Morning. A hire firm that rents kit to farms wants a battery quadcopter for spraying crops, and I'd like us to build it at about 1,000 a year. Their customers are careless: it gets dropped the last half metre, thrown in a van wet and handed to someone new the next day. It has to carry 16 L (16 kg) of spray, cover a strip about 5 m wide from 1.5 to 2 m up, and stay in the air 10 minutes from a full tank. They want 17 kg ready to fly with the battery in and the tank empty.

Some things are fixed. They already own 12-cell packs: 44.4 V, 16 Ah, 4.3 kg, 166 x 236 x 100 mm. Don't draw more than 4.2 kW from one in a full-tank hover. They stock 110-02 fan nozzles, run at 3 bar, and all the spray lines must stand 5 bar. For transport it has to fit a van bay 900 x 900 mm and 700 mm high. One person must be able to pack and unpack it without tools and without loose arms to lose. It lands on stubble, so keep everything except the landing gear at least 60 mm off the ground. The electronics need IP54.

Build cost should stay under €2,200 without the pack. The depot will replace broken blades, landing gear and spray nozzles itself with ordinary hand tools, so those jobs mustn't mean stripping the aircraft. How you make it and who supplies it is up to you.

# The design

**What the loads come to**

1. **Size for the weight I expect.** My estimate is 19.5 kg empty, above the 17 kg asked. With spray that is 35.5 kg, or 348 N: 87 N a rotor in hover. For gusts I want about twice that, so each rotor must give 188 N (752 N in all, 2.16 times the weight). For a hard landing I take 3 g on one skid: 3 x 348.3 = 1,045 N. A half-metre drop is harsher.

**Ten minutes from one pack**

2. **900 mm propellers.** Four have 2.54 m² of disc, and the ideal hover power is 2.6 kW. The shafts need 3.3 N m at 2,630 rpm, or 4 x 909 W = 3.6 kW, which means 4.2 kW at the battery if the drives reach 87%. At 750 mm, power rises by 900/750 to about 5 kW and the flight drops to 8.5 minutes.

3. **Direct drive.** A reducer would allow a smaller motor, but adds a wearing part in the spray. The outrunner is rated at 3.5 N m and peaks at 7, so hover leaves only 6% in hand, less with heavier landing gear: if a full-weight run overheats it, it has to be larger. A 12 mm shaft runs in two 6001 bearings. The 188 N of lift ends at a circlip above the upper one.

**Where 16 kg of liquid goes**

4. **The tank hangs between the legs, under the body.** A tank on top would put the filler above the electronics and raise the load. The legs are clamped to its flanks, so they carry it in flight and it braces them on landing. The pack sits in a recess in the tank's top. A sump keeps the outlet covered in pitch.

**Getting 2 m of aircraft into a van bay**

5. **Arms fold sideways.** Plug-in arms get lost and need power connectors in the wet. Arms folded down would strike the floor: the hinge is 476 mm up and the rotor 505 mm beyond it. Each arm swings 130°, all in the same sense. Folded in mirrored pairs, two arms at the same height would cross. Each folded motor takes the place the next arm has left, so the four go round together. Blades fold back along the arms.

6. **A screwed sleeve locks each hinge.** With a latch 66 mm from the pin, 0.2 mm of wear lets the rotor swing 1.5 mm. The sleeve instead wedges both halves on a 3° cone and takes up wear: 4 mm of spare travel is worth 0.42 mm on diameter. It has an M45 x 2 thread with 5.5 turns engaged. A sprung pawl stops it from unscrewing. It stays on the arm when open.

**Arms that survive hire**

7. **40 mm aluminium 6061-T6 tube.** The walls are 1.2 mm inboard and 1 mm outboard. At the outer root clamp, full thrust gives 188 N x 658 mm / 1,378 mm³ = 90 MPa, against a yield near 275. At the hinge's bolt holes, top and bottom, it is 78 MPa before a notch factor near 3; their fatigue, and the bonded socket's relief, have to be worked out. All the arm tubes weigh 0.98 kg. Carbon of the same section would save 0.4 kg, which doesn't close the mass gap, and it costs more. The price aim decides it.

8. **Two clamps a tube, 54 mm apart, between two 2 mm plates.** The outer one takes 188 x 712 / 54 = 2.5 kN.

**Propellers that break cheaply**

9. **Separate moulded blades in PA6-GF30, each on a 9 mm stainless pin.** Their pull is an estimated 3.3 kN at full thrust, so each pin is held above and below the blade. The estimated 36 MPa at the blade's neck is still to be tested. A disc spring and PTFE washers give the fold its friction.

**Landing gear as the fuse**

10. **Tube legs and skids, clamped in moulded tees.** In the landing case a leg sees 522 N x sin 19° x 260 mm / 331 mm³ = 133 MPa in bending. The skid sees 522 x 125 / 250 = 261 MPa, only 5% under yield, and the half-metre drop is harsher. The skid is plain sawn tube and should bend first, but has to be resized (see Check). Whether the tees outlast it is to be tested.

**Spray, and keeping it out**

11. **One nozzle on a drop rod under each rotor.** The wash then drives the spray down; a boom would be one more thing to fold and break. Four nozzles pass about 3.2 L/min at 3 bar, and the pump gives 5. From 1.5 m, a 110° fan square to the flight, on nozzles 1.13 m apart, covers 2 x 1.5 x tan 55° + 1.13 = 5.4 m.

12. **Seal the body, drain the motor mounts.** The shells close on a foam strip, with rubber at the arms, legs and cable hole. Boards are to be varnished; controllers are potted. Each controller lies on a thermal pad in a slotted tray under its rotor, where the wash cools it.

13. **Leads run inside the arms.** Rubber guards cover the tube ends at the hinge, and bungs grip the leads. A coil in the outer tube stores 100 mm; folding draws out about 50. Hoses run below, hanging free past each hinge.

**Making**

- Die-cast A380: the arm tubes' root clamps, hinge halves, motor mounts, trays, motor bases, bells and leg sockets. Each is used in fours or eights, so 4,000 to 8,000 a year repay a die. They need draft and even walls; bearing seats, cones and threads are machined afterwards.
- Injection-moulded: shells in ASA; blades, sleeves, catches and tees in PA6-GF30; tank cap in PP; lamp lenses in PC.
- Tank: rotationally moulded HDPE, because 1,000 a year doesn't repay a blow mould. Bosses and neck are spin-welded on.
- Sawn tube: arms, legs, skids and drop rods. Tank saddles and their caps are sawn from extrusions. Laser-cut: plates, nose bracket, hub plates and mast clamp.
- Hubs are milled; shafts and pins are turned from stainless bar. Rubber collars, boots, guards and bungs are compression-moulded; the tank cap's gasket is die-cut.
- Bought: motor stators and magnet rings, bearings, controllers, avionics, pump, flow meter, fittings and nozzles.

**Assembly**

1. Fit power socket, hose tees, nose bracket and camera to the lower shell.
2. Build the four stubs with hinge roots, collars and clamps; screw them and the power board to the lower plate.
3. Lower this into the shell, add the leg sockets, close the upper plate and fit the avionics.
4. Pin on the outer arms. Slide each sleeve on from the motor end, before the hose clip and motor mount.
5. Fit motors, trays, seals, canopy and antenna.
6. Fit legs, then the tank with its pump, then skids and nozzles. Run the motors before the blades go on.

**Service**

- Pack: unplug it, open two buckles, lift it and slide it out over the filler cap.
- Blades: remove the hub plate and fit a weighed pair. Nozzle drop: two screws and a hose. Skid: four tee screws. Leg: skid off, then its bolt and two cap screws.

**Check**

- 16 L: about 16.2 L by estimate; thin, to be tested by filling.
- 17 kg: missed, at about 19.5 kg. Carbon tubes would save only 0.4 of the 2.5 kg: would 19.5 kg do for you, plus whatever stronger landing gear adds?
- 10 minutes: 710 Wh / 4.2 kW = 10.1 minutes at constant full weight, with the pack drained. Only the emptying tank gives a reserve. To be tested. The flight controller is to land it by itself with a fifth of the charge left: 142 Wh, or 2 minutes at 4.2 kW. It judges that by the pack's voltage, which the power module reports; the limits at full and empty weight are to be measured. On the other 568 Wh a tank kept full stays up only 8.1 minutes, so 10 minutes holds only if it sprays: the tank is empty after 16 / 3.2 = 5 minutes, and 5 minutes at 4.2 kW plus 5 at 4.2 x (19.5 / 35.5)^1.5 = 1.7 kW take 492 Wh.
- 4.2 kW: to be tested; it needs 87% from motor and controller, and the pump's 60 W comes on top while spraying. With about 45 W for the electronics too, the drives must reach 3,636 / 4,095 = 89%, and more if the landing gear gets heavier.
- Pack: fits as drawn; the bay's flat floor is about 170 mm wide for the pack's 166, open in front for its length, with 129 mm below the plug for its 100. Moulding can take 2% off the width, which leaves 0.6 mm: widen the bay or gauge every tank.
- 5 m strip: 5.4 m by geometry; to be tested in the wash. The model still has the nozzle bodies in line with the arms, where the fans cover 4.28 x cos 45° + 1.13 = 4.2 m: turn them 45° on their rods.
- 110-02 nozzles at 3 bar: to be tested at the nozzles; the pump is rated at 5 L/min for the 3.2 needed.
- 5 bar: the drop rod sees 3.5 MPa; bonded joints and fittings to be tested.
- Van bay: met, at about 782 x 782 mm over the lamps and 592 mm to the antenna.
- No loose arms: met, they stay pinned on. No tools: sleeves and catches are worked by hand, but if a gritty sleeve jams, its cone has to be steeper; to be tested. One person: to be tested, since the four arms have to be moved round in steps.
- Thrown in a van wet, handed to someone new: not shown. Only friction holds the folded arms. They need a tie, and the sleeves a mark that shows when one isn't home; the model has neither.
- 60 mm clearance: 74 mm under the tank's outlet, 65 with the foam flat. A full tank may sag 5 mm at most; to be measured.
- Half-metre drop: missed. Stopping at 3 g would take 500 / (3 - 1) = 250 mm, far more than the foam gives, so expect bent skids. The gear must take at least 348 N x (0.5 + 0.074) m = 200 J by bending before the tank's outlet strikes, or 2.7 kN on average; its tubes have to be resized for that, yet give way before their sockets and the tank, and be drop-tested, and may weigh more.
- IP54: to be tested, once power socket and camera lead get the seals they lack.
- Depot repairs: met, with hex keys, a screwdriver and a 7 mm spanner for the leg nuts, plus fresh thread lock.
- €2,200: not costed; quotes must settle it before release. Aluminium tube, one hinge for four arms and shared castings serve it.

Other weak spots: losing one rotor loses the aircraft. The main supply has no fuse, because a blown one would drop it. It needs one that carries the 4.2 kW / 44.4 V x 2.16^1.5 = 300 A of full thrust, and more as the pack's voltage falls, and opens only on a dead short, which would drop it anyway; the rating has to be worked out, and that takes the pack's short-circuit current from its maker. There is no stop button on the aircraft; the pilot disarms by radio and pulls the plug. The transmitter, not in the model, needs a guarded stop switch. The flight controller is to keep the lean in flight to 15° and stop all rotors itself after a second beyond 25°, so that nobody reaches between turning blades for the plug. A limit of 45° would miss a tipped aircraft: on level ground it rests on a skid and two nozzles at about 33°, with its blades still clear. Whether gusts trip the limit is to be tested.

The model that follows has neither the fuse nor the stronger landing gear yet. Both hold up its release, as do the other changes and the quotes that Check asks for, the drives, and the tests of the rotor stop and the low-charge landing. The weight waits for your answer.

design.py (build123d, millimetres) builds the pieces and their assembly, and ends with product, the parts list, where each made piece names the folder of its shop programs. Its other words: bodies: what moves as one, the first standing still; joins: how the copies of a body hold; joints: a tree, each at 0 in the pose drawn; stops: copies that meet at the end of a range; springs: their two ends; cables: drawn only; order: each copy with the way it comes from, and how far; show: about six seconds of the product at work; carries: the load of its use; yearly: how many are made in a year; spec: the ratings, loads, sizes and flows of such a product; drives: what moves each axis; tools: tool points with their payload; balances: it walks, flies, swims or balances; tolerances: datums, sizes and fits that matter, by piece. Part 1 of 4:

FILE: design.py
"""Four-rotor crop sprayer with a 16 L tank, folding arms and folding propellers."""

import functools
import math

from build123d import *


# Skeleton. Along an arm, x runs outward, y to its anticlockwise side and z up from the tube's axis.
ARM_Z, MOTOR_R, HINGE_R = 476, 800, 295
ARM_ANGLES = (225, 315, 45, 135)  # front left, front right, rear right, rear left
ROTOR_ANGLES = (133, 34, 130, 33)
ROTOR_HANDS = (1, -1, 1, -1)  # 1 turns anticlockwise, seen from above
BLADE_LAGS = ((0, 0), (0, 0), (0, -11), (0, 0))
TUBE_D, INNER_WALL, OUTER_WALL, TUBE_START, TUBE_END = 40, 1.2, 1, 78, 778
CLEAR = {3: 3.4, 4: 4.5, 5: 5.5, 6: 6.6}
PITCH = {3: 0.5, 4: 0.7, 5: 0.8, 6: 1, 10: 1.5}

# Canopy and lower shell, parted at the height of the arms
BODY_X, BODY_Y, BODY_CORNER, BODY_EDGE, BODY_DRAFT = 137, 142, 166, 7, 2
PANEL_X, PANEL_SUNK_Y, PANEL_SUNK_Z = 62, 6, 4.5
CROWN, CROWN_R, BELLY = 59, 520, 40
SHELL_WALL, LIP_H, SEAL_H, SEAL_ROOM, BOOT_T = 2.5, 2.5, 1.5, 1, 1.5
TOWERS, TOWER_H, TOWER_FOOT = ((121, 0), (-121, 0), (0, 122), (0, -122)), 20, -25  # the canopy's posts
LEG_WINDOW, BOOT_LAP, BOOT_STRETCH = (29, 18.5), 4, 0.05  # the window reaches inboard of the leg and to each side
COLLAR_NECK, COLLAR_OUT, COLLAR_IN = 44, 56, 48
NOSE_W, NOSE_FRONT, NOSE_BACK, NOSE_T = 110, -178, -108, 2
NOSE_BOLTS = ((-40, -118), (40, -118))
CAMERA_W, CAMERA_H, CAMERA_FRONT, CAMERA_BACK, CAMERA_LAMP_X = 108, 44, -168, -138, 34
CAMERA_SCREWS, CAMERA_LEAD_X, CAMERA_LEAD_Z = ((-30, -155), (30, -155)), 13, -13
POWER_AT, POWER_SCREW_Y, GROMMET_AT, GROMMET_HOLE, TEE_X = (-60, 0), 25, (60, 0), 18, 92
POWER_PLUG, GROMMET_LEADS = (16, 36), ((0, -2.8, 5), (0, 2.8, 4), (-3.8, 0.8, 2.5), (3.6, 0.4, 3))
POWER_SCREWS = tuple((POWER_AT[0], y) for y in (POWER_SCREW_Y, -POWER_SCREW_Y))

# Centre frame
PLATE_T, CLAMP_H, CLAMP_W, CLAMP_L, CLAMP_GAP = 2, 22.5, 62, 12, 0.4
CLAMP_STATIONS, CLAMP_BOLT_Y, CLAMP_SEAT = (88, 142), 25, 11
PLATE_SCREW_Y, PLATE_THREAD = (-CLAMP_BOLT_Y, -17, 17), 9
KEY_D, KEY_HOLE, KEY_H, TUBE_KEY_HOLE = 6, 6.3, 1.8, 6.1  # pegs of the clamps, in plate and tube
LOWER_OUTLINE = ((86, 28), (112, 42), (131, 42), (131, 81), (81, 131), (58, 108))
UPPER_OUTLINE = ((104, 58), (128, 82), (82, 128), (60, 106))
END_SPACERS = tuple((x, y) for x in (-30, 30) for y in (-98, 98))
DECK_OPENING = (46, 36, 84)  # distance from the centre, width, length
BOARD_W, BOARD_L, BOARD_CUT, BOARD_T, BOARD_LIFT, PAD, PAD_T = 104, 88, 5, 1.6, 6, (40, 64, 4), 3
BOARD_HOLES = ((24, 38), (-24, 38), (24, -38), (-28, -38))  # one is offset, so that the board fits one way only
MOTOR_PLUG, MOTOR_PLUG_AT, MOTOR_PINS = (10.4, 21, 30), (44, 27), (10.9, 5)  # XT90 under the deck's openings: size, place, pitch and bore of its pins
AUX_PLUG, AUX_PLUGS, BATTERY_PADS, BATTERY_HOLE = (5.2, 10.2, 18), ((38, 7), (38, -7)), ((-24, 7), (-24, -7)), 5

# Fold hinge, about the pin's station on the tube's axis. The halves meet on the plane x + y = SCARF,
# and the fixed half runs on beside the outer tube as a cradle. Cradle and moving half form one cone,
# on which the sleeve wedges: it clamps the tube in the cradle, and shares the flight load with the pin.
HINGE_D, HINGE_BORE, SCARF, FOLD = 44, 40.15, 27, 130
CRADLE_END, CRADLE_GAP, CONE_START, CONE_TIP, CONE_ANGLE, SWELL = 61, 0.3, 19, 45.2, 3, (-2, 7)
ROOT_START, ROOT_BOLTS, END_LENGTH = -80, (-66, -34), 76
RIVET_X, RIVET_ANGLE, RIVET_HOLE, RIVET_HEAD, RIVET_SUNK = 42, 55, 4.1, 8.4, 0.7
PIN_Y, PIN_D, PIN_PLAY, KNUCKLE_R, KNUCKLE_BORE = 33, 6, 0.06, 6.5, 6.1
LUG_IN, LUG_OUT, LUG_R, LUG_DRAFT, KNUCKLE_H = 20.2, 24.6, 10, 1, 20.15
STOP_REACH, STOP_R, STOP_RIB_Y, STOP_RIB_W = 15, 3.5, 24, 5  # folded, the knuckle's finger lies on a rib between the lugs
STOP_DIP = math.degrees(math.asin((PIN_Y - STOP_RIB_Y - STOP_R) / STOP_REACH))
WEB_T, WEB_BACK, WEB_FOOT, WEB_ROOM = 7, 1.2, 13, 0.3  # the knuckle's web runs behind the scarf and ends short of the sleeve's last travel
GUARD_LIP, GUARD_L, GUARD_D, GUARD_BORE = 2.5, 14, 38.4, 34
BUNG_X, BUNG_L, ARM_LEADS = -22, 11, ((7, 3.4, 5), (7, -3.4, 5), (7, 9.4, 3))  # y, z and diameter of plus, minus and throttle
THREAD_D, THREAD_PITCH, THREAD_START = 45, 2, CRADLE_END + CRADLE_GAP  # the thread lies wholly on the moving half
SLEEVE_START, SLEEVE_L, SLEEVE_D, SLEEVE_RIB_D, SLEEVE_RIBS, SLEEVE_TAIL = 21, 70, 57, 63, 18, (49, 10)
TAKE_UP, SLEEVE_TURNS, SLEEVE_BORE, SLEEVE_LIP, SLEEVE_GROOVE = 4, 20, 42.9, 9, (43.4, 64, 3)  # TAKE_UP: travel left for the nylon's swelling and for wear
SLEEVE_SKIRT, SLEEVE_THREAD = CRADLE_END - SLEEVE_START + TAKE_UP, END_LENGTH - SLEEVE_START + TAKE_UP
CATCH_AT, CATCH_TAIL, CATCH_NOSE, CATCH_H, CATCH_BACK, CATCH_WEB, CATCH_SWING = (-3, -35), 66, 33, 38, 6.5, 2.5, 8
CATCH_BORE = 6.2  # it turns on a second hinge pin
TOOTH_BITE, TOOTH_RAMP = 2, 30
SPRING_X, SPRING_D, SPRING_WIRE, SPRING_FITTED = -38, 7, 0.7, 14

# Motor mount, about the rotor's shaft on the tube's axis
MOUNT_IN, MOUNT_OUT, MOUNT_Y, MOUNT_CORNER, MOUNT_TOP, MOUNT_BOTTOM = -62, 56, 36, 12, 28, -35
MOUNT_WALL, MOUNT_SIDE, MOUNT_GAP, CAST_DRAFT = 2.2, 1.6, 0.3, 2
HOOD_IN, HOOD_Y, HOOD_LOW, HOOD_TOP = -100, 28, 21, 43
SADDLES = (-51, -30)
MOUNT_SCREWS = tuple((x, y) for x in (*SADDLES, 42) for y in (26.5, -26.5))
MOUNT_SEAT, MOUNT_THREAD, PAD_GAP, MOUNT_KEY, MOUNT_KEY_HOLE = -6, 12, 0.2, 3.9, 4
ESC_SCREWS, THERMAL_PAD_T = tuple((x, y) for x in (-13, 28) for y in (23.5, -23.5)), 0.5
ESC_Z = MOUNT_BOTTOM + MOUNT_SIDE + THERMAL_PAD_T
TRAY_SLOTS, TRAY_SLOT, TRAY_HOLES, TRAY_HOLE_Z, TRAY_HOLE_D = (-14, 26), (6, -18), (-1, 13), -23, 5
DRAINS = ((-56, 4), (-40.5, 6), (-23, 6), (44, 6))  # place and diameter: each bay of the tray sheds the spray that gets in
LENS_SEAT, LENS_RIM, LENS_H, LAMP_BOARD_D = 36, 52, 19, 35
LAMP_PADS = ((11, -2.5), (11, 2.5))

# Motor and propeller, from the top of the mount
MOTOR_D, BASE_D, BASE_RIM, BASE_FLOOR = 114, 110, 17, 2
BASE_PILOT, BASE_SCREW, PHASE_HOLE = 31, 18, (31, 14)
STATOR_D, STATOR_H, STATOR_Z, STATOR_BORE = 105, 16, 19, 34
BEARING, BEARING_Z, CIRCLIP_GROOVE = (12, 28, 8), (6, 24), (29.4, 1.3)  # 6001 and DIN 472
WAVE, BEARING_SLIP, BEARING_PRESS = (23, 27.6, 0.3, 1.4), 0.02, 0.01  # the bearings' wave washer: bore, outside, sheet, fitted height
RING_BORE, RING_Z, BELL_Z, BELL_TOP, HUB_Z = 110, 18, 40, 50, 54
SPIGOT_L, RING_PRESS, PILOT_PLAY = 4.5, 0.08, 0.02
BELL_PILOT, BELL_BORE, SHAFT_PLAY, SHAFT_TOP, SHAFT_THREAD = 18, 10, 0.02, 55.5, 10
VENTS, VENT_D, VENT_Z = 18, 4, 43.5
HUB_W, HUB_T, HUB_PLATE_T, HUB_SCREW, PIVOT = 28, 6, 4, (13, 9), 35
ROOT_W, ROOT_WEB, ROOT_BACK, ROOT_FLAT, ROOT_L = 32, 5.8, -15.7, 28, 46  # wide, and as thin as a mould packs without voids
ROOT_T, EYE_D, WASHER_T, BLADE_BORE = 10, 16, 1, 9.2  # the eye round the pivot
PIVOT_D, PIVOT_PRESS, PIVOT_PLAY, PIVOT_THREAD, PIVOT_PROUD = 9, 0.03, 0.04, 10, 0.1
DISC, DISC_SEAT, SHIM_T, SHIM_GAP = (9.2, 18, 0.45, 1.05), (18.5, 0.5), 0.3, 0.2  # DIN 2093 C 18: bore, outside, sheet, free height; its recess
BLADE_SEAT = HUB_T + SHIM_GAP + SHIM_T
HUB_H = BLADE_SEAT + ROOT_T + 2 * WASHER_T
BLADE_Z = HUB_Z + BLADE_SEAT + WASHER_T + ROOT_T / 2
BLADE_ROWS = (  # from the pivot: station, leading edge, trailing edge, pitch angle, thickness
    (14, 13, -13, 0, 5.2), (24, 17, -18.5, 0, 5.5), (36, 19.5, -27, 2, 6), (55, 22, -40, 14, 6), (80, 27, -51, 19, 5.4),
    (115, 31, -52, 17, 4.6), (170, 30, -45, 12.5, 4), (250, 25, -35, 9, 3.4), (340, 18, -24, 7, 2.7), (400, 12, -17, 6, 2.2), (415, 5, -14, 5.6, 2))

# Drop rod, below the tube's axis
SOCKET_D, SOCKET_L, SOCKET_PORT, SOCKET_DEPTH, SOCKET_FLANGE = 22, 42, 16, 16, (39, 3)
ROD_PAD, ROD_SCREWS = 6, ((0, 15.5), (0, -15.5))
SOCKET_Z = MOUNT_BOTTOM - ROD_PAD
ROD_D, ROD_WALL, ROD_L, NOZZLE_TIP = 16, 1, 153, -284
HOSE_CLIP_R = 642

# Landing gear
SKID_X, SKID_D, SKID_WALL, SKID_L, FOAM_D, FOAM_L, MID_FOAM_L = 265, 18, 1.2, 526, 36, 104, 74
MID_FOAM_D, FOAM_BORE = 32, 17.4
LEG_Y, LEG_LEAN, LEG_D, LEG_WALL = 62, 19, 22, 1
SKID_Z = FOAM_D / 2
LEG_RISE = ARM_Z - CLAMP_H - PLATE_T - SKID_Z
LEG_RUN = LEG_RISE / math.cos(math.radians(LEG_LEAN))
LEG_TOP_X = SKID_X - LEG_RISE * math.tan(math.radians(LEG_LEAN))
LEG_SEAT, LEG_SOCKET_L, LEG_SOCKET_D, LEG_BOLT, FLANGE_T = 16, 46, 29, 32, 7
LEG_L, LEG_BORE = 432, 22.2
FLANGE_HOLES = ((-19, 0), (9, -9), (9, 9))
TEE_RUN, TEE_RISE, TEE_WALL, TEE_GAP, TEE_BOLT = 24, 62, 3.2, 0.4, (18.5, 16.5)
SADDLE_AT, SADDLE_H, SADDLE_W, SADDLE_L, STRAP_T = 273, 14.5, 52, 26, 4
SADDLE_SCREWS = ((6, 19), (-6, -19))  # for the cap; those into the tank lie on the other diagonal, under the cap

# Tank
TANK_WAIST, TANK_TOP, TANK_FLOOR, TANK_WALL = 232, 335, 150, 2.8  # a breather on the rear hump lets it fill to 16 L, 15 below the filler's mouth
BOSS_D, BOSS_T, BOSS_HOLE, BOSS_L, INSERT_D, INSERT_L, INSERT_THREAD = 21, 2.5, 14, 13, 8, 10.5, 9.5
TANK_X = SKID_X - (TANK_WAIST - SKID_Z) * math.tan(math.radians(LEG_LEAN)) - (SADDLE_H + BOSS_T) / math.cos(math.radians(LEG_LEAN))
TANK_PLAN = ((92, -296), (TANK_X, -150), (TANK_X, 165), (125, 225))
TANK_SKYLINE = ((-310, 246), (-172, 274), (-112, TANK_TOP), (240, TANK_TOP))
TANK_CHINE, TANK_FLAT = 200, (85, -135, 135)  # the bottom: half width, front, back
BAY_W, BAY_BACK, BAY_Z, BAY_GROOVES = 176, 103, 278, (-63, -21, 21, 63)
NECK_Y, NECK_D, NECK_FOOT, NECK_TOP, MOUTH_D, NECK_PITCH = -235, 104, 271, 294, 91, 3
NECK_SEAT, NECK_SPIGOT, NECK_THREAD = 275, 95, 18.5  # the threaded neck is a ring, spin-welded on
CAP_D, CAP_H, CAP_WALL, CAP_RIBS, GASKET_T, VENT_AT = 110, 22, 2.5, 36, 2, (14, -4)
CAP_CORE, CAP_RELIEF, GASKET_SEAT = 100.8, (-7.5, -2.5), 101.6  # the thread's core, its run-out, and the seat behind them
STRAINER_SEAT = (95, 1.2)  # the strainer lies below the rim on which the gasket seals
BATTERY, BATTERY_Y = (166, 236, 98), -20
STRAP_Y, STRAP_X = (-84, 60), 116
SUMP, SUMP_Y, SUMP_Z = (42, 24), -64, 114  # half sizes of its floor
OUTLET_X, SENSOR_X, BREATHER_Y, PORT_D, PORT_SHANK, PORT_PITCH, PORT_H, OUTLET_DROP = -20, 20, 150, 22, 16, 1.5, 9, 20
PUMP_FEET, PUMP_AT, PUMP_Z = tuple((x, y) for x in (-36, 36) for y in (30, 90)), (-40, 70), TANK_FLOOR - BOSS_T - 31

# Antenna, on the front right stub
MAST_R, MAST_Y, MAST_D, MAST_L, MAST_CLAMP_L, ANTENNA_D, ANTENNA_GLAND = 183, 36, 6, 102, 12, 68, (17, 20)
MAST_EAR, MAST_SLIT, MAST_SCREW_Y, MAST_THREAD, ANTENNA_THREAD = 8, 3, 28, 15, 8


def rise(angle):
    return math.tan(math.radians(angle))


def polar(r, angle):
    return r * math.cos(math.radians(angle)), r * math.sin(math.radians(angle))


def level(z, toward=1, x=0, y=0):
    """A sketch plane at height z that faces up or down."""
    return Plane((x, y, z), x_dir=(1, 0, 0), z_dir=(0, 0, math.copysign(1, toward)))


def block(x0, x1, y0, y1, z0, z1, corner=0, draft=0, edge=0):
    """A rectangle at z0, drawn to z1 with draft; edge rounds the far end."""
    with BuildPart() as part:
        with BuildSketch(level(z0, z1 - z0, (x0 + x1) / 2, (y0 + y1) / 2)):
            RectangleRounded(x1 - x0, y1 - y0, corner) if corner else Rectangle(x1 - x0, y1 - y0)
        extrude(amount=abs(z1 - z0), taper=draft)
        if edge:
            fillet(part.edges().group_by(Axis.Z)[-1 if z1 > z0 else 0], edge)
    return part.part


def rod(start, end, d, draft=0):
    """A round bar, d across at its start, that narrows by the draft."""
    way = Vector(end) - Vector(start)
    plane = Plane(start, z_dir=way)
    return Solid.make_cone(d / 2, d / 2 - way.length * rise(draft), way.length, plane) if draft else Solid.make_cylinder(d / 2, way.length, plane)


def peg(x, y, d, z0, z1, draft=0):
    return rod((x, y, z0), (x, y, z1), d, draft)


def turned(profile, axis=Axis.Z):
    """A profile of (radius, place along the axis), revolved about Z or X."""
    with BuildPart() as part:
        with BuildSketch(Plane.XZ):
            Polygon(*(profile if axis == Axis.Z else [(along, r) for r, along in profile]), align=None)
        revolve(axis=axis)
    return part.part


def quartered(points):
    """A quarter of an outline, mirrored all round."""
    half = [*points, *((-x, y) for x, y in reversed(points))]
    return half + [(-x, -y) for x, y in half]


# ---------------------------------------------------------------- body

@functools.cache
def body_form(side, inset=0.0):
    """The skin above (1) or below (-1) the parting: a sunk centre panel between two shoulders."""
    x, y, corner = BODY_X - inset, BODY_Y - inset, (BODY_CORNER - inset) * math.sqrt(2)
    shoulder = [(PANEL_X + inset, -y), (corner - y, -y), (x, x - corner), (x, corner - x), (corner - y, y), (PANEL_X + inset, y)]
    panel = quartered([(PANEL_X + 22, y - PANEL_SUNK_Y)])
    lobes = []
    for plan, crown in ((shoulder, CROWN), (panel, CROWN - PANEL_SUNK_Z)):
        with BuildPart() as lobe:
            with BuildSketch(level(0, side)):
                Polygon(*plan, align=None)
            extrude(amount=CROWN + 5 if side > 0 else BELLY - inset, taper=BODY_DRAFT)
            if side > 0:
                with Locations((0, 0, crown - CROWN_R)):
                    Sphere(CROWN_R - inset, rotation=(90, 90, 0), mode=Mode.INTERSECT)
            fillet([e for e in lobe.edges() if abs(e.center().Z) > 1], BODY_EDGE - inset)
        lobes.append(lobe.part)
    with BuildPart() as form:
        add(lobes[0])
        mirror(about=Plane.YZ)
        add(lobes[1])
    return form.part


def lip_band(inset, height):
    with BuildPart() as band:
        extrude(body_form(-1, inset).faces().sort_by(Axis.Z)[-1], height, dir=(0, 0, 1))
    return band.part


def collar_holes():
    return [rod((*polar(BODY_CORNER - 12, a), 0), (*polar(BODY_CORNER + 5, a), 0), COLLAR_NECK) for a in ARM_ANGLES]


@functools.cache
def make_canopy():
    with BuildPart() as canopy:
        add(body_form(1))
        add(body_form(1, SHELL_WALL), mode=Mode.SUBTRACT)
        add(lip_band(SHELL_WALL / 2 - 0.1, LIP_H + SEAL_ROOM), mode=Mode.SUBTRACT)  # rebate for the lower shell's lip and its seal
        for x, y in TOWERS:  # bosses for the posts' brass inserts
            roof = CROWN - (0 if x else PANEL_SUNK_Z) - CROWN_R + math.sqrt((CROWN_R - SHELL_WALL) ** 2 - x * x - y * y)
            add(peg(x, y, 9.2, roof + 1.3, TOWER_H, 0.8))
            add(peg(x, y, 5.04, TOWER_H, roof - 0.5, 0.5), mode=Mode.SUBTRACT)
        add(collar_holes(), mode=Mode.SUBTRACT)
    return canopy.part


def shell_openings():
    """What passes through the lower shell's floor: leg sockets, power socket, grommet and screws"""
    low, high = -BELLY - 2, -BELLY + SHELL_WALL + 0.2
    cuts = [block(*sorted((s * (LEG_TOP_X - LEG_WINDOW[0]), s * (BODY_X + 12))), y - LEG_WINDOW[1], y + LEG_WINDOW[1], low, -CLAMP_H - 1, 3, 3) for s in (1, -1) for y in (LEG_Y, -LEG_Y)]
    x, y = (size / 2 + 0.5 for size in POWER_PLUG)
    cuts.append(block(POWER_AT[0] - x, POWER_AT[0] + x, -y, y, low, high, 2, 3))
    cuts.append(peg(*GROMMET_AT, GROMMET_HOLE + 0.3, low, high, 3))
    cuts += [peg(x, y, CLEAR[4], low, high) for x, y in NOSE_BOLTS + POWER_SCREWS]
    cuts += [peg(x, y, CLEAR[3], low, high) for x, y in ((TEE_X, 0), (-TEE_X, 0))]
    for x, y in TOWERS:
        cuts += [peg(x, y, 9.4, low, TOWER_FOOT - SHELL_WALL, 1), peg(x, y, CLEAR[4], TOWER_FOOT - SHELL_WALL - 1, TOWER_FOOT + 0.2)]
    return cuts


@functools.cache
def lower_shell_moulding():
    floor = -BELLY + SHELL_WALL
    with BuildPart() as shell:
        add(body_form(-1))
        add(lip_band(SHELL_WALL / 2 + 0.05, LIP_H))
        add([body_form(-1, SHELL_WALL), lip_band(SHELL_WALL, LIP_H + 1)], mode=Mode.SUBTRACT)
        add([peg(x, y, 13.6, floor - 1, TOWER_FOOT, 1) for x, y in TOWERS])
        for x, y in POWER_SCREWS:  # the power socket is screwed on from outside
            add(peg(x, y, 9.6, floor - 1, floor + 6.5, 1))
            add(peg(x, y, 5, floor + 6.5, floor), mode=Mode.SUBTRACT)
        for x, y in END_SPACERS:  # bosses for the brass inserts
            add(peg(x, y, 9.6, floor - 1, -CLAMP_H - PLATE_T, 1))
            add(peg(x, y, 5, -CLAMP_H, floor), mode=Mode.SUBTRACT)
        add(collar_holes() + shell_openings(), mode=Mode.SUBTRACT)
    return shell.part


def make_lower_shell():
    with BuildPart() as shell:
        add(lower_shell_moulding())
        add(rod((CAMERA_LEAD_X, -BODY_Y, CAMERA_LEAD_Z), (CAMERA_LEAD_X, -BODY_Y + 11, CAMERA_LEAD_Z), 3), mode=Mode.SUBTRACT)  # the camera's lead
    return shell.part


def make_arm_collar():
    r, neck, inside = TUBE_D / 2, COLLAR_NECK / 2, -SHELL_WALL - 0.9
    with BuildPart() as collar:
        add(turned([(r, inside - 2.5), (COLLAR_IN / 2, inside - 2.5), (COLLAR_IN / 2, inside), (neck, inside), (neck, 0), (COLLAR_OUT / 2, 0),
                    (COLLAR_OUT / 2, 2), (r + 3, 5), (r + 2, 9), (r, 9)]))
    return collar.part


@functools.cache
def canopy_seals():
    """Foam strips on the lower shell's lip, from collar to collar"""
    with BuildPart() as seals:
        with Locations((0, 0, LIP_H)):
            add(lip_band(SHELL_WALL / 2 + 0.05, SEAL_H))
            add(lip_band(SHELL_WALL, SEAL_H), mode=Mode.SUBTRACT)
        add(collar_holes(), mode=Mode.SUBTRACT)
    return seals.solids()


def make_side_seal():
    return canopy_seals().sort_by(Axis.X)[-1]


def make_end_seal():
    return canopy_seals().sort_by(Axis.Y)[-1]


BOOT_TOP = BOOT_LAP - CLAMP_H - 1


def belly(skin=0.0):
    return block(-BODY_X - skin, BODY_X + skin, -LEG_Y, LEG_Y, 0, -BELLY - skin, 0, BODY_DRAFT, BODY_EDGE + skin)


def make_leg_boot():
    """It is bonded over the leg's opening in the lower shell, and is stretched over the socket"""
    inboard, half = (size + BOOT_LAP for size in LEG_WINDOW)
    with BuildPart() as boot:
        add(belly(BOOT_T))
        add(block(LEG_TOP_X - inboard, BODY_X + 20, -half, half, BOOT_TOP, -BELLY - 5, 5), mode=Mode.INTERSECT)
        add(belly(), mode=Mode.SUBTRACT)
        with Locations(Pos(LEG_TOP_X, 0, -CLAMP_H - PLATE_T) * Rot(0, -LEG_LEAN, 0)):
            add([scale(leg_socket_casting(), 1 - BOOT_STRETCH, about=(0, 0, 0), mode=Mode.PRIVATE), peg(0, 0, LEG_D + 2, 0, -LEG_SOCKET_L)], mode=Mode.SUBTRACT)
    return boot.part


def make_nose_bracket():
    with BuildPart() as bracket:
        with BuildSketch():
            with Locations((0, (NOSE_FRONT + NOSE_BACK) / 2)):
                RectangleRounded(NOSE_W, NOSE_BACK - NOSE_FRONT, 6)
            with Locations(*NOSE_BOLTS, *CAMERA_SCREWS):
                Circle(CLEAR[4] / 2, mode=Mode.SUBTRACT)
            with Locations(TOWERS[3]):  # way to the canopy's screw
                Circle(5, mode=Mode.SUBTRACT)
        extrude(amount=NOSE_T)
    return bracket.part


# ---------------------------------------------------------------- centre frame

LOWER_SCREWS, UPPER_SCREWS = ([tuple(Vector(u, s * y).rotate(Axis.Z, a))[:2] for a in ARM_ANGLES for u in CLAMP_STATIONS for y in PLATE_SCREW_Y] for s in (-1, 1))
SOCKET_HOLES = [(s * (LEG_TOP_X + x), t * (LEG_Y + y)) for x, y in FLANGE_HOLES for s in (1, -1) for t in (1, -1)]
SPACERS, SOCKET_SCREWS = [*END_SPACERS, *SOCKET_HOLES[:4]], SOCKET_HOLES[4:]
KEYS, STANDOFF_HOLE = [polar(u, a) for a in ARM_ANGLES for u in CLAMP_STATIONS], 4.2
MOTOR_PLUGS = [tuple(math.copysign(size, v) for size, v in zip(MOTOR_PLUG_AT, polar(1, a))) for a in ARM_ANGLES]


def make_lower_plate():
    with BuildPart() as plate:
        with BuildSketch() as plan:
            Polygon(*quartered(LOWER_OUTLINE), align=None)
            fillet(plan.vertices(), 5)
            with Locations(POWER_AT, GROMMET_AT):  # cable ways
                SlotOverall(34, 22, rotation=90, mode=Mode.SUBTRACT)
            with Locations((0, 78), (0, -78)):
                SlotOverall(40, 24, mode=Mode.SUBTRACT)
            Circle(28, mode=Mode.SUBTRACT)
        extrude(amount=PLATE_T)
        for places, d in ((BOARD_HOLES, STANDOFF_HOLE), (KEYS, KEY_HOLE), (LOWER_SCREWS + SPACERS + SOCKET_SCREWS, CLEAR[4])):
            with Locations(*places):
                Hole(d / 2)
    return plate.part


def make_upper_plate():
    offset, width, length = DECK_OPENING
    with BuildPart() as plate:
        with BuildSketch() as plan:
            Polygon(*quartered(UPPER_OUTLINE), align=None)
            fillet(plan.vertices(), 5)
            with GridLocations(2 * offset, 0, 2, 1):
                RectangleRounded(width, length, 10, mode=Mode.SUBTRACT)
        extrude(amount=PLATE_T)
        for places, d in ((KEYS, KEY_HOLE), (UPPER_SCREWS + SPACERS, CLEAR[4])):
            with Locations(*places):
                Hole(d / 2)
    return plate.part


@functools.cache
def root_clamp_casting(keyed):
    """Half a clamp for the tube along x. One bolt passes it, and the gap lets it squeeze the tube.
    Three screws hold it to its plate; the outermost shares its hole with the other half's bolt.
    A peg locates it in the plate. Only the inner clamp has one in the tube, where that carries no moment; it sets the hinge's pin upright."""
    with BuildPart() as clamp:
        add(block(-CLAMP_L / 2, CLAMP_L / 2, -CLAMP_W / 2, CLAMP_W / 2, CLAMP_GAP, CLAMP_H, 2, 1.1))
        add(rod((-CLAMP_L, 0, 0), (CLAMP_L, 0, 0), TUBE_D), mode=Mode.SUBTRACT)
        for y, d, z in ((CLAMP_BOLT_Y, 7.9, CLAMP_H), (CLAMP_BOLT_Y, CLEAR[4] + 0.4, CLAMP_GAP), (-CLAMP_BOLT_Y, 3.1, CLAMP_H), (-CLAMP_BOLT_Y, 3.1, CLAMP_GAP)):
            add(peg(0, y, d, z, CLAMP_SEAT, 1.3), mode=Mode.SUBTRACT)
        add([peg(0, y, 3.1, CLAMP_H, CLAMP_H - 8, 1.3) for y in PLATE_SCREW_Y[1:]], mode=Mode.SUBTRACT)
        add(peg(0, 0, KEY_D, CLAMP_H, CLAMP_H + KEY_H, 3))
        if keyed:
            add(peg(0, 0, KEY_D, TUBE_D / 2, TUBE_D / 2 - KEY_H, 1))
    return clamp.part


def tapped_clamp(keyed):
    with BuildPart() as clamp:
        add(root_clamp_casting(keyed))
        with Locations((0, -CLAMP_BOLT_Y)):
            Hole(2)
        add([cut for y in PLATE_SCREW_Y[1:] for cut in tapped((0, y, CLAMP_H), (0, y, CLAMP_H - PLATE_THREAD), 4)], mode=Mode.SUBTRACT)
    return clamp.part


def make_root_clamp():
    return tapped_clamp(False)


def make_keyed_clamp():
    return tapped_clamp(True)


def make_power_board():
    with BuildPart() as board:
        with BuildSketch():
            Polygon(*quartered([(BOARD_W / 2, BOARD_L / 2 - BOARD_CUT), (BOARD_W / 2 - BOARD_CUT, BOARD_L / 2)]), align=None)
            with Locations(*BOARD_HOLES):
                Circle(1.6, mode=Mode.SUBTRACT)
            with Locations(*BATTERY_PADS):
                Circle(BATTERY_HOLE / 2, mode=Mode.SUBTRACT)
            with Locations(*MOTOR_PLUGS), GridLocations(0, MOTOR_PINS[0], 1, 2):  # XT90 pins
                Circle(MOTOR_PINS[1] / 2, mode=Mode.SUBTRACT)
            with Locations(*AUX_PLUGS), GridLocations(5, 0, 2, 1):  # XT30 pins
                Circle(0.9, mode=Mode.SUBTRACT)
        extrude(amount=BOARD_T)
    return board.part


def make_mast_clamp():
    """A screw from below draws the slit shut; the mast screws into the upper ear."""
    with BuildPart() as clamp:
        with BuildSketch(Plane.YZ) as profile:
            Circle(TUBE_D / 2 + 3)
            with Locations((MAST_Y / 2 + 3, 0)):
                Rectangle(MAST_Y + 6, 2 * MAST_EAR)
            Circle(TUBE_D / 2, mode=Mode.SUBTRACT)
            with Locations((MAST_Y, 0)):
                Rectangle(MAST_Y, MAST_SLIT, mode=Mode.SUBTRACT)
            fillet(profile.vertices().filter_by(lambda v: abs(v.Y) > 6), 3.2)
        extrude(amount=MAST_CLAMP_L / 2, both=True)
        add([peg(0, MAST_SCREW_Y, CLEAR[4], 0, -MAST_EAR), peg(0, MAST_SCREW_Y, 4, 0, MAST_EAR), peg(0, MAST_Y, MAST_D, 0, MAST_EAR),
             peg(0, MAST_Y, MAST_D - PITCH[MAST_D], 0, -MAST_EAR)], mode=Mode.SUBTRACT)
    return clamp.part


def make_mast():
    with BuildPart() as mast:
        with BuildSketch():
            Circle(MAST_D / 2)
        extrude(amount=MAST_L)
    return mast.part


# ---------------------------------------------------------------- arms and fold hinges

INNER_HOLES = [*((x, CLEAR[4]) for x in ROOT_BOLTS), (CLAMP_STATIONS[0] - HINGE_R, TUBE_KEY_HOLE)]
MOUNT_KEY_X = MOTOR_R + SADDLES[0] - HINGE_R


def scarf_plane(shift=0.0):
    return Plane((SCARF + shift, 0, 0), z_dir=(1, 1, 0))


def cone(x):
    """The radius of the lock's cone."""
    return CONE_TIP / 2 + (CRADLE_END - x) * rise(CONE_ANGLE)


RIVETS = [Pos(RIVET_X, 0, 0) * Rot(s * RIVET_ANGLE - 90, 0, 0) * Pos(0, 0, cone(RIVET_X)) for s in (1, -1)]  # z outward, on the cone


def arm_tube(start, end, wall, side):
    """A tube along x about the hinge's station, mitred to the scarf less the lip of its edge guard."""
    with BuildPart() as tube:
        with BuildSketch(Plane.YZ.offset(start)):
            Circle(TUBE_D / 2)
            Circle(TUBE_D / 2 - wall, mode=Mode.SUBTRACT)
        extrude(amount=end - start)
        split(bisect_by=scarf_plane(side * GUARD_LIP), keep=Keep.TOP if side > 0 else Keep.BOTTOM)
    return tube.part


def make_inner_tube():
    with BuildPart() as tube:
        add(arm_tube(TUBE_START - HINGE_R, 2 * SCARF, INNER_WALL, -1))
        for x, d in INNER_HOLES:
            with Locations((x, 0)):
                Hole(d / 2)
    return tube.part


def make_outer_tube():
    """One jig drills the holes for the hinge's rivets and the mount's pegs, which sets the rotor upright."""
    with BuildPart() as tube:
        add(arm_tube(0, TUBE_END - HINGE_R, OUTER_WALL, 1))
        add([at * peg(0, 0, RIVET_HOLE, 0, -8) for at in RIVETS], mode=Mode.SUBTRACT)
        with Locations((MOUNT_KEY_X, 0)):
            Hole(MOUNT_KEY_HOLE / 2)
    return tube.part


def make_edge_guard():
    """A rubber liner whose rounded lip covers a tube's mitre, so that the leads touch no metal at the fold"""
    with BuildPart() as guard:
        with BuildSketch(Plane.YZ.offset(-SCARF)):
            Circle(TUBE_D / 2 - 0.2)
        extrude(amount=3 * SCARF)
        split(bisect_by=scarf_plane(-GUARD_LIP), keep=Keep.TOP)
        add(rod((-SCARF, 0, 0), (2 * SCARF, 0, 0), GUARD_D))
        split(bisect_by=scarf_plane(), keep=Keep.BOTTOM)
        split(bisect_by=scarf_plane(-GUARD_L), keep=Keep.TOP)
        add(rod((-SCARF, 0, 0), (2 * SCARF, 0, 0), GUARD_BORE), mode=Mode.SUBTRACT)
        fillet(guard.faces().sort_by(Axis((0, 0, 0), (1, 1, 0)))[-1].inner_wires()[0].edges(), 1.2)
    return guard.part


def make_tube_bung():
    """A rubber cup that shuts a tube against spray and grips the leads"""
    r = GUARD_D / 2
    with BuildPart() as bung:
        add(turned([(0, 0), (r - 0.8, 0), (r, 1.5), (r, BUNG_L), (r - 1.5, BUNG_L), (r - 1.7, 2.5), (0, 2.5)], Axis.X))
        add([rod((0, y, z), (BUNG_L, y, z), d) for y, z, d in ARM_LEADS], mode=Mode.SUBTRACT)
    return bung.part


def hinge_mouth():
    """The side on which the outer tube swings out of its cradle."""
    with BuildPart() as mouth:
        with BuildSketch():
            Polygon((SCARF, 0), (2 * CRADLE_END, 0), (2 * CRADLE_END, SCARF), (0, SCARF), align=None)
        extrude(amount=HINGE_D, both=True)
    return mouth.part


@functools.cache
def hinge_root_casting(stock=0.0):
    """The fixed half with its bore still solid: a socket that ends in the cradle, two lug plates and the stop's rib. The stock lies on the cone."""
    r, (cx, cy), reach = HINGE_D / 2, CATCH_AT, PIN_Y + LUG_R + 1
    lean = reach * rise(LUG_DRAFT)
    with BuildPart() as lugs:
        with BuildSketch():
            Polygon((ROOT_START + 4, 0), (ROOT_START + 7, -8), (-26, -9), (cx - 6, cy - 1), (cx + 6, cy), (LUG_R + 1, 0), (LUG_R, PIN_Y), (1 - LUG_R, PIN_Y + 4),
                    (-26, 9), (ROOT_START + 7, 8), align=None)
            with Locations((0, PIN_Y)):
                Circle(LUG_R)
            with Locations(CATCH_AT):
                Circle(6.1)
        extrude(amount=LUG_OUT + 1)
        with BuildSketch(Plane.YZ):
            Polygon((-reach, LUG_IN + lean), (0, LUG_IN), (reach, LUG_IN + lean), (reach, LUG_OUT - lean), (0, LUG_OUT), (-reach, LUG_OUT - lean), align=None)
        extrude(amount=-ROOT_START, both=True, mode=Mode.INTERSECT)
        mirror(about=Plane.XY)
    with BuildPart() as root:
        add(turned([(0, ROOT_START), (r - 0.6, ROOT_START), (r, ROOT_START + 0.6), (r, SWELL[0]), (cone(CONE_START), SWELL[1]), (cone(CONE_START), CONE_START + stock / rise(CONE_ANGLE)),
                    (CONE_TIP / 2 + stock, CRADLE_END), (0, CRADLE_END)], Axis.X))
        add(hinge_mouth(), mode=Mode.SUBTRACT)
        add(lugs.part)
        with BuildSketch(Plane.XZ.offset(-STOP_RIB_Y)):
            with Locations((-polar(STOP_REACH, STOP_DIP)[0], 0)):
                Rectangle(STOP_RIB_W, LUG_IN + LUG_OUT)
        extrude(amount=STOP_RIB_Y, taper=-CAST_DRAFT)
        seat = cy - CATCH_BACK + CATCH_WEB + SPRING_FITTED  # seat and peg of the catch's spring
        add([rod((cx + SPRING_X, 2 - r, 0), (cx + SPRING_X, seat, 0), 9, 2), rod((cx + SPRING_X, seat, 0), (cx + SPRING_X, seat - 2.5, 0), 5.2, 3)])
    return root.part


def make_hinge_root():
    """It is bonded on its tube over the whole socket; the two bolts clock it and back the bond up."""
    with BuildPart() as root:
        add(hinge_root_casting())
        add(rod((ROOT_START, 0, 0), (CRADLE_END, 0, 0), HINGE_BORE), mode=Mode.SUBTRACT)
        for place, d in (((0, PIN_Y), PIN_D), (CATCH_AT, PIN_D), *(((x, 0), CLEAR[4]) for x in ROOT_BOLTS)):
            with Locations(place):
                Hole(d / 2)
    return root.part


END_NOSE = [(THREAD_D / 2 - 1.3, END_LENGTH), (THREAD_D / 2, END_LENGTH - 1.3), (THREAD_D / 2, THREAD_START + 0.3), (CONE_TIP / 2, CRADLE_END)]


@functools.cache
def hinge_end_casting(stock=0.0):
    """The moving half with its bore still solid: a threaded ring, the half shell that faces the cradle, a web and the knuckle with its stop finger."""
    r, high = cone(CONE_START), KNUCKLE_H
    finger = 180 + STOP_DIP - FOLD
    near, far, short = SCARF + WEB_BACK, SCARF + WEB_BACK + WEB_T * math.sqrt(2), SLEEVE_START - TAKE_UP - WEB_ROOM
    with BuildPart() as end:
        nose = [(CONE_TIP / 2 + stock, CRADLE_END), (THREAD_D / 2 + stock, END_LENGTH)] if stock else END_NOSE[::-1]
        add(turned([(0, SCARF - r + 1.5), (r, SCARF - r + 1.5), (r, CONE_START + stock / rise(CONE_ANGLE)), *nose, (0, END_LENGTH)], Axis.X))
        with BuildSketch():
            Polygon((SCARF - 50, 50), (SCARF, 0), (THREAD_START, 0), (THREAD_START, -50), (200, -50), (200, 50), align=None)
        extrude(amount=r + 1, taper=LUG_DRAFT, mode=Mode.INTERSECT)
        with BuildSketch(Plane.XY):
            Polygon((near - PIN_Y, PIN_Y), (near - WEB_FOOT, WEB_FOOT), (short, WEB_FOOT), (short, far - short), (far - PIN_Y, PIN_Y), align=None)
        extrude(amount=high, taper=LUG_DRAFT)
        add(peg(0, PIN_Y, 2 * KNUCKLE_R, 0, high, LUG_DRAFT))
        with BuildSketch():
            with Locations(Pos(0, PIN_Y) * Rot(0, 0, finger) * Pos(STOP_REACH / 2, 0)):
                SlotCenterToCenter(STOP_REACH, 2 * STOP_R)
        extrude(amount=12, taper=LUG_DRAFT)
        mirror(about=Plane.XY)
    return end.part


def make_hinge_end():
    with BuildPart() as end:
        add(hinge_end_casting())
        add(rod((0, 0, 0), (END_LENGTH, 0, 0), HINGE_BORE), mode=Mode.SUBTRACT)
        with Locations((0, PIN_Y)):
            Hole(KNUCKLE_BORE / 2)
        with Locations(*RIVETS):
            add(turned([(0, 1), (RIVET_HEAD / 2, 1), (RIVET_HEAD / 2, -RIVET_SUNK), (0, -RIVET_SUNK - RIVET_HEAD / 2 / rise(60))]), mode=Mode.SUBTRACT)
            Hole(RIVET_HOLE / 2, 8)
    return end.part


PIN_L, PIN_THREAD = 2 * LUG_OUT, 9
PIN_PROFILE = [(0, -PIN_L), ((PIN_D - PIN_PLAY) / 2 - 0.4, -PIN_L), ((PIN_D - PIN_PLAY) / 2, 0.4 - PIN_L), ((PIN_D - PIN_PLAY) / 2, 0), (5.5, 0), (5.5, 1.5), (5, 2), (0, 2)]


def tapped(start, end, size, pitch=None):
    """A blind tapped hole from start to end, with the drill's run-on and point."""
    way, core = (Vector(end) - Vector(start)).normalized(), size - (pitch or PITCH[size])
    deep = Vector(end) + way * 3 * (pitch or PITCH[size])
    return [rod(start, end, size), rod(start, deep, core), Solid.make_cone(core / 2, 0, core / 2 / rise(59), Plane(deep, z_dir=way))]


def make_hinge_pin():
    with BuildPart() as pin:
        add(turned(PIN_PROFILE))
        add(tapped((0, 0, -PIN_L), (0, 0, PIN_THREAD - PIN_L), 4), mode=Mode.SUBTRACT)
    return pin.part


@functools.cache
def sleeve_moulding():
    """The lock sleeve, still solid inside, with its grip ribs."""
    r, tail, ribs_end = SLEEVE_D / 2, SLEEVE_TAIL[0] / 2, SLEEVE_L - SLEEVE_TAIL[1]
    with BuildPart() as sleeve:
        add(turned([(0, 0), (r, 0), (tail + 1.5, ribs_end + 0.5), (tail, ribs_end + 2), (tail - 0.2, SLEEVE_L - 1), (tail - 1.2, SLEEVE_L), (0, SLEEVE_L)]))
        with PolarLocations(0, SLEEVE_RIBS):
            add(block(tail - 1, SLEEVE_RIB_D / 2, -1.9, 1.9, 0, ribs_end, 0.8, 0.6))
    return sleeve.part


SLEEVE_INSIDE = [(cone(SLEEVE_START) + 0.55, 0), (cone(SLEEVE_START + 0.6), 0.6), (CONE_TIP / 2, SLEEVE_SKIRT - TAKE_UP), (CONE_TIP / 2, SLEEVE_SKIRT),
                 (THREAD_D / 2, SLEEVE_SKIRT), (THREAD_D / 2, SLEEVE_THREAD), (SLEEVE_BORE / 2, SLEEVE_THREAD + 1), (SLEEVE_BORE / 2, SLEEVE_L - SLEEVE_LIP),
                 (TUBE_D / 2 + 0.3, SLEEVE_L - SLEEVE_LIP), (TUBE_D / 2 + 0.3, SLEEVE_L)]


def make_lock_sleeve():
    with BuildPart() as sleeve:
        add(sleeve_moulding())
        add(turned([(0, 0), *SLEEVE_INSIDE, (0, SLEEVE_L)]), mode=Mode.SUBTRACT)
        groove, start, width = SLEEVE_GROOVE  # its O-ring rides on the tube
        add(peg(0, 0, groove, start, start + width), mode=Mode.SUBTRACT)
    return sleeve.part


@functools.cache
def catch_moulding():
    """The sleeve's catch about its pivot; z points at the arm. Two posts are its stops.
    Its tooth is a pawl: the sleeve's ribs lift it by the ramp as they tighten, and meet its square flank as they loosen."""
    back, face, half = -CATCH_BACK, CATCH_WEB - CATCH_BACK, CATCH_H / 2
    wall = -CATCH_AT[1] - HINGE_D / 2
    swing = math.radians(CATCH_SWING)
    with BuildPart() as catch:
        with BuildSketch(level(back)) as plan:
            Polygon((-CATCH_TAIL, -half), (7, -half), (CATCH_NOSE, -5), (CATCH_NOSE, 5), (7, half), (-CATCH_TAIL, half), align=None)
            fillet(plan.vertices(), 3)
        extrude(amount=CATCH_WEB)
        with BuildSketch(level(back, -1, -31)):  # thumb grid
            RectangleRounded(62, CATCH_H - 4, 2)
            with GridLocations(10, 8, 6, 4):
                RectangleRounded(8.2, 6.2, 1, mode=Mode.SUBTRACT)
        extrude(amount=1.8)
        for y in (half - 1.7, 1.7 - half):
            add(block(-22, 6, y - 1.4, y + 1.4, face, 5.5, 0.6, 1))
            add(block(4 - CATCH_TAIL, -21, y - 0.9, y + 0.9, face, face + 4, 0, 1))  # ribs against the spring
        tip = -CATCH_AT[1] - SLEEVE_RIB_D / 2 + TOOTH_BITE
        with BuildPart():
            add(block(CATCH_NOSE - 6, CATCH_NOSE - 1.5, -2.6, 3.6, face, tip, 0.4, 1))
            split(bisect_by=Plane((0, -1.8, tip), z_dir=(0, rise(TOOTH_RAMP), 1)), keep=Keep.BOTTOM)
        add(block(14, CATCH_NOSE - 5, -0.9, 0.9, face, tip - TOOTH_BITE - 1, 0, 1))  # gusset
        add(block(13, 16, -5, 5, face, -CATCH_AT[1] - cone(CONE_START), 0.6, 1))
        add(block(-60, -57, -5, 5, face, (wall - 59.9 * math.sin(swing)) / math.cos(swing), 0.6, 1))
        add(peg(SPRING_X, 0, 5.2, face, face + 2.5, 3))
    return catch.part


def make_sleeve_catch():
    with BuildPart() as catch:
        add(catch_moulding())
        add(rod((0, -CATCH_H, 0), (0, CATCH_H, 0), CATCH_BORE), mode=Mode.SUBTRACT)
    return catch.part


def ring(bore, outside, height, z=0):
    with BuildPart() as part:
        with BuildSketch(level(z)):
            Circle(outside / 2)
            Circle(bore / 2, mode=Mode.SUBTRACT)
        extrude(amount=height)
    return part.part


def make_catch_spring():
    return ring(SPRING_D - 2 * SPRING_WIRE, SPRING_D, SPRING_FITTED)


# ---------------------------------------------------------------- motor mount

MOUNT_TAPS = [(x, y, MOUNT_GAP if x in SADDLES else PAD_GAP - MOUNT_GAP) for x, y in MOUNT_SCREWS]


def mount_half(z0, z1, bosses, hood=None):
    """An open box with two saddles for the tube, six bosses and half the lamp's seat. A peg in one saddle clocks it on the tube and keeps it on."""
    side, wall = math.copysign(1, z1), MOUNT_SIDE
    floor = z1 - MOUNT_WALL if side > 0 else z1 + wall
    with BuildPart() as room:
        add(block(MOUNT_IN + wall, MOUNT_OUT - wall, wall - MOUNT_Y, MOUNT_Y - wall, z0, floor, MOUNT_CORNER - wall, CAST_DRAFT, 1.2))
        add([block(x - 2.4, x + 2.4, -50, 50, z1, z0, 0, 1.5) for x in SADDLES], mode=Mode.SUBTRACT)
        add(bosses, mode=Mode.SUBTRACT)
    with BuildPart() as half:
        add(block(MOUNT_IN, MOUNT_OUT, -MOUNT_Y, MOUNT_Y, z0, z1, MOUNT_CORNER, CAST_DRAFT, 2.5))
        if hood:
            add(hood)
        add([s for s in room.solids() if s.volume > 300], mode=Mode.SUBTRACT)
        add([rod((MOUNT_IN - 3, 0, 0), (TUBE_END - MOTOR_R, 0, 0), TUBE_D), rod((MOUNT_OUT - 6, 0, 0), (MOUNT_OUT + 1, 0, 0), LENS_SEAT)], mode=Mode.SUBTRACT)
        add(peg(SADDLES[0], 0, MOUNT_KEY, side * TUBE_D / 2, side * (TUBE_D / 2 - KEY_H), 1))
    return half.part


def mount_openings():
    """Pilot for the motor and the way of its three phases"""
    return [peg(x, 0, d, MOUNT_TOP - MOUNT_WALL, MOUNT_TOP + 0.2, 1) for x, d in ((0, BASE_PILOT + 0.3), PHASE_HOLE)]


def hood_underside():
    return block(HOOD_IN - 30, MOUNT_IN - 0.2, -MOUNT_Y - 9, MOUNT_Y + 9, -1, HOOD_LOW, 0, 3.2)


@functools.cache
def motor_mount_casting():
    with BuildPart() as hood:  # finned hood over the tube
        add(block(HOOD_IN - 0.7, MOUNT_IN + 7, -HOOD_Y - 0.7, HOOD_Y + 0.7, MOUNT_GAP, HOOD_TOP, 6, CAST_DRAFT, 2))
        add([block(HOOD_IN + 5, MOUNT_IN + 1, y - 1.3, y + 1.3, HOOD_TOP, HOOD_TOP + 2.5, 1, 5) for y in range(-20, 21, 8)])
        add(hood_underside(), mode=Mode.SUBTRACT)
        add(block(HOOD_IN + MOUNT_SIDE, MOUNT_IN - 2, MOUNT_SIDE - HOOD_Y, HOOD_Y - MOUNT_SIDE, HOOD_LOW, HOOD_TOP - MOUNT_SIDE, 3.5, CAST_DRAFT, 1), mode=Mode.SUBTRACT)
    with BuildPart() as mount:
        add(mount_half(MOUNT_GAP, MOUNT_TOP, [peg(x, y, 9.4, MOUNT_TOP, MOUNT_GAP, 1.2) for x, y in MOUNT_SCREWS], hood.part))
        add(mount_openings(), mode=Mode.SUBTRACT)
        add([peg(x, y, 8, MOUNT_GAP, z, 3) for x, y, z in MOUNT_TAPS if z < 0])  # these pads meet before the lens is pinched; the other four screws squeeze the tube
    return mount.part


def make_motor_mount():
    with BuildPart() as mount:
        add(motor_mount_casting())
        add([cut for x, y, z in MOUNT_TAPS for cut in tapped((x, y, z), (x, y, z + MOUNT_THREAD), 4)], mode=Mode.SUBTRACT)
        with Locations((0, 0, MOUNT_TOP)), GridLocations(2 * BASE_SCREW, 2 * BASE_SCREW, 2, 2):
            Hole(CLEAR[4] / 2, MOUNT_WALL)
    return mount.part


def tray_openings():
    cuts = [peg(x, y, CLEAR[3] + 0.3, MOUNT_BOTTOM - 1, MOUNT_BOTTOM + MOUNT_SIDE + 0.2, 2) for x, y in ESC_SCREWS]
    cuts += [peg(x, 0, d, MOUNT_BOTTOM - 1, MOUNT_BOTTOM + MOUNT_SIDE + 0.2, 2) for x, d in DRAINS]
    for x, y in MOUNT_SCREWS:
        cuts += [peg(x, y, 9.2, MOUNT_BOTTOM - 1, MOUNT_SEAT, 1.5), peg(x, y, CLEAR[4] + 0.4, MOUNT_SEAT - 1, -MOUNT_GAP, 2)]
    return cuts


def tray_slots():
    """They let the rotor's wash through to the controller."""
    width, end = TRAY_SLOT
    return [block(x - width / 2, x + width / 2, *sorted((s * (MOUNT_Y - 6), s * (MOUNT_Y + 6))), 0, end, 0, 3.2, 1.5) for x in TRAY_SLOTS for s in (1, -1)]


@functools.cache
def mount_tray_casting():
    r, ends = 6.2, (MOUNT_SCREWS[0][0], MOUNT_SCREWS[-1][0])
    bosses = [block(x - r - 20 * (x == ends[0]), x + r + 20 * (x == ends[1]), *sorted((y - math.copysign(r, y), 2 * y)), MOUNT_BOTTOM, -MOUNT_GAP, r - 0.5, 1.5)
              for x, y in MOUNT_SCREWS]  # each runs out into the wall
    with BuildPart() as tray:
        add(mount_half(-MOUNT_GAP, MOUNT_BOTTOM, bosses))
        add(peg(0, 0, SOCKET_FLANGE[0] - 4, MOUNT_BOTTOM, SOCKET_Z, 3))  # seat and bosses for the drop rod's socket
        add(peg(0, 0, SOCKET_FLANGE[0] - 8, SOCKET_Z, MOUNT_BOTTOM, 4), mode=Mode.SUBTRACT)
        add([peg(x, y, 8.8, MOUNT_BOTTOM, SOCKET_Z, 3) for x, y in ROD_SCREWS])
        add(tray_openings() + tray_slots(), mode=Mode.SUBTRACT)
    return tray.part

def make_mount_tray():
    with BuildPart() as tray:
        add(mount_tray_casting())
        add([rod((x, s * (MOUNT_Y - 5), TRAY_HOLE_Z), (x, s * MOUNT_Y, TRAY_HOLE_Z), TRAY_HOLE_D) for x in TRAY_HOLES for s in (1, -1)], mode=Mode.SUBTRACT)
        add([peg(x, y, 4, SOCKET_Z, ESC_Z) for x, y in ROD_SCREWS], mode=Mode.SUBTRACT)
    return tray.part


LENS_SPIGOT = 6


def make_lamp_lens():
    r = LENS_SEAT / 2 - 0.15
    with BuildPart() as lens:
        add([peg(0, 0, LENS_RIM, 0, 3, 2), peg(0, 0, 2 * r, 0, -LENS_SPIGOT, 0.6), peg(0, 0, 2 * r + 0.6, 0, LENS_H, 2)])
        fillet(lens.edges().sort_by(Axis.Z)[-1], 5)
        with BuildPart(mode=Mode.SUBTRACT) as room:
            add(peg(0, 0, 2 * r - 3.6, -LENS_SPIGOT, LENS_H - 2, 1.5))
            fillet(room.edges().sort_by(Axis.Z)[-1], 3)
    return lens.part


def make_lamp_board():
    with BuildPart() as board:
        with BuildSketch():
            Circle(LAMP_BOARD_D / 2)
        extrude(amount=BOARD_T)
    return board.part


# ---------------------------------------------------------------- motor and propeller

BASE_TOP = STATOR_Z + STATOR_H
CLIP_Z = BEARING_Z[1] + BEARING[2]
WAVE_Z, SLIP_R, SLIP_END, PRESS_R = BEARING_Z[0] - WAVE[3], (BEARING[1] + BEARING_SLIP) / 2, BEARING_Z[1] - 2, (BEARING[1] - BEARING_PRESS) / 2
# The upper bearing is pressed in and lies against the circlip, which takes the lift. The lower one slides, and the wave washer preloads both.
BASE_BORE = [(11.3, -2), (11.3, WAVE_Z), (SLIP_R, WAVE_Z), (SLIP_R, SLIP_END), (PRESS_R, SLIP_END + 1), (PRESS_R, CLIP_Z), (CIRCLIP_GROOVE[0] / 2, CLIP_Z),
             (CIRCLIP_GROOVE[0] / 2, CLIP_Z + CIRCLIP_GROOVE[1]), (PRESS_R, CLIP_Z + CIRCLIP_GROOVE[1]), (PRESS_R, BASE_TOP - 0.5), (PRESS_R + 0.5, BASE_TOP)]
STATOR_SEAT = STATOR_BORE / 2 - 0.03


def base_form(stock=0.0):
    """A dish with the bearing tube in its middle; with stock, as cast."""
    r, lean = BASE_D / 2, rise(CAST_DRAFT)
    if stock:
        tube = [(STATOR_SEAT + 1.1, STATOR_Z - stock + 1), (STATOR_SEAT + 0.4, BASE_TOP + stock), (13.6, BASE_TOP + stock), (12.8, WAVE_Z + stock), (10.9, WAVE_Z + stock), (10.5, -2)]
    else:
        tube = [(STATOR_SEAT, STATOR_Z), (STATOR_SEAT, BASE_TOP - 0.5), (STATOR_SEAT - 0.5, BASE_TOP), *BASE_BORE[::-1]]
    shoulder = STATOR_Z + stock
    with BuildPart() as base:
        add(turned([(BASE_PILOT / 2 - 0.1, -2), (BASE_PILOT / 2, 0), (r - 3, 0), (r - BASE_RIM * lean, 3), (r, BASE_RIM), (r - 1.6, BASE_RIM), (r - 2.2, 4), (r - 4, BASE_FLOOR),
                    (STATOR_BORE / 2 + 2.2, BASE_FLOOR), (STATOR_BORE / 2 + 1.6, shoulder), *tube]))
        with PolarLocations(0, 4, 45):
            add(block(15, BASE_SCREW * math.sqrt(2) + 4.7, -4.7, 4.7, 1, 8, 4.5, 3))
        with PolarLocations(43, 8, 22.5):  # drain and cooling holes
            add(peg(0, 0, 12, BASE_FLOOR + 0.1, 0, 3), mode=Mode.SUBTRACT)
        add(peg(PHASE_HOLE[0], 0, PHASE_HOLE[1] + 0.3, BASE_FLOOR + 0.1, 0, 3), mode=Mode.SUBTRACT)
    return base.part


def make_motor_base():
    with BuildPart() as base:
        add(base_form())
        with GridLocations(2 * BASE_SCREW, 2 * BASE_SCREW, 2, 2):
            Hole(2)
    return base.part


BELL_SPIGOT = (RING_BORE + RING_PRESS) / 2  # the magnet ring is pressed on, and grips harder as the bell warms
BELL_ROOF, BELL_END, PILOT_R = BELL_TOP - 1.7, HUB_Z + 2, (BELL_PILOT - PILOT_PLAY) / 2
BELL_SEAT = [(PILOT_R - 0.3, BELL_END), (PILOT_R, BELL_END - 0.3), (PILOT_R, HUB_Z), (20, HUB_Z)]


def bell_form(stock=0.0):
    """The rotor's cover with its hub and six ribs; with stock, as cast."""
    r, bore, low = MOTOR_D / 2, BELL_BORE / 2, BELL_Z - SPIGOT_L
    if stock:
        rim = [(r + 0.02, BELL_Z - stock), (BELL_SPIGOT + 0.6, BELL_Z - stock), (BELL_SPIGOT + 0.4, low - stock), (r - 3.7, low - stock)]
        hub = [(8.2, CLIP_Z - stock), (bore - 0.3, CLIP_Z - stock), (bore - 0.8, BELL_END)]
        seat = [(PILOT_R + stock - 0.1, BELL_END), (PILOT_R + stock, HUB_Z + stock), (20 - 0.75 * stock, HUB_Z + stock)]
    else:
        rim = [(r, BELL_Z), (BELL_SPIGOT, BELL_Z), (BELL_SPIGOT, low + 0.4), (BELL_SPIGOT - 0.4, low), (r - 3.7, low)]
        hub = [(8.2, CLIP_Z), (bore + 0.4, CLIP_Z), (bore, CLIP_Z + 0.4), (bore, BELL_END)]
        seat = BELL_SEAT
    with BuildPart() as bell:
        add(turned([*seat, (23, BELL_TOP), (r - 3.3, BELL_TOP), (r - 0.3, BELL_TOP - 3), *rim,
                    (r - 4.1, BELL_ROOF - 1.5), (r - 5.5, BELL_ROOF), (11.5, BELL_ROOF), (10, BELL_ROOF - 1.5), (9.6, CLIP_Z + 5), (8.4, CLIP_Z + 4), *hub]))
        with PolarLocations(0, 6):
            add(block(9, r - 3, -1.2, 1.2, BELL_ROOF + 0.5, BELL_ROOF - 5, 0, 3))
    return bell.part


def make_motor_bell():
    with BuildPart() as bell:
        add(bell_form())
        with GridLocations(2 * HUB_SCREW[0], 2 * HUB_SCREW[1], 2, 2):
            Hole(2)
        with PolarLocations(0, VENTS, 180 / VENTS):
            add(rod((MOTOR_D / 2 - 7, 0, VENT_Z), (MOTOR_D / 2 + 1, 0, VENT_Z), VENT_D), mode=Mode.SUBTRACT)
    return bell.part


SHAFT_R, SHAFT_NOSE = BEARING[0] / 2, (BELL_BORE - SHAFT_PLAY) / 2
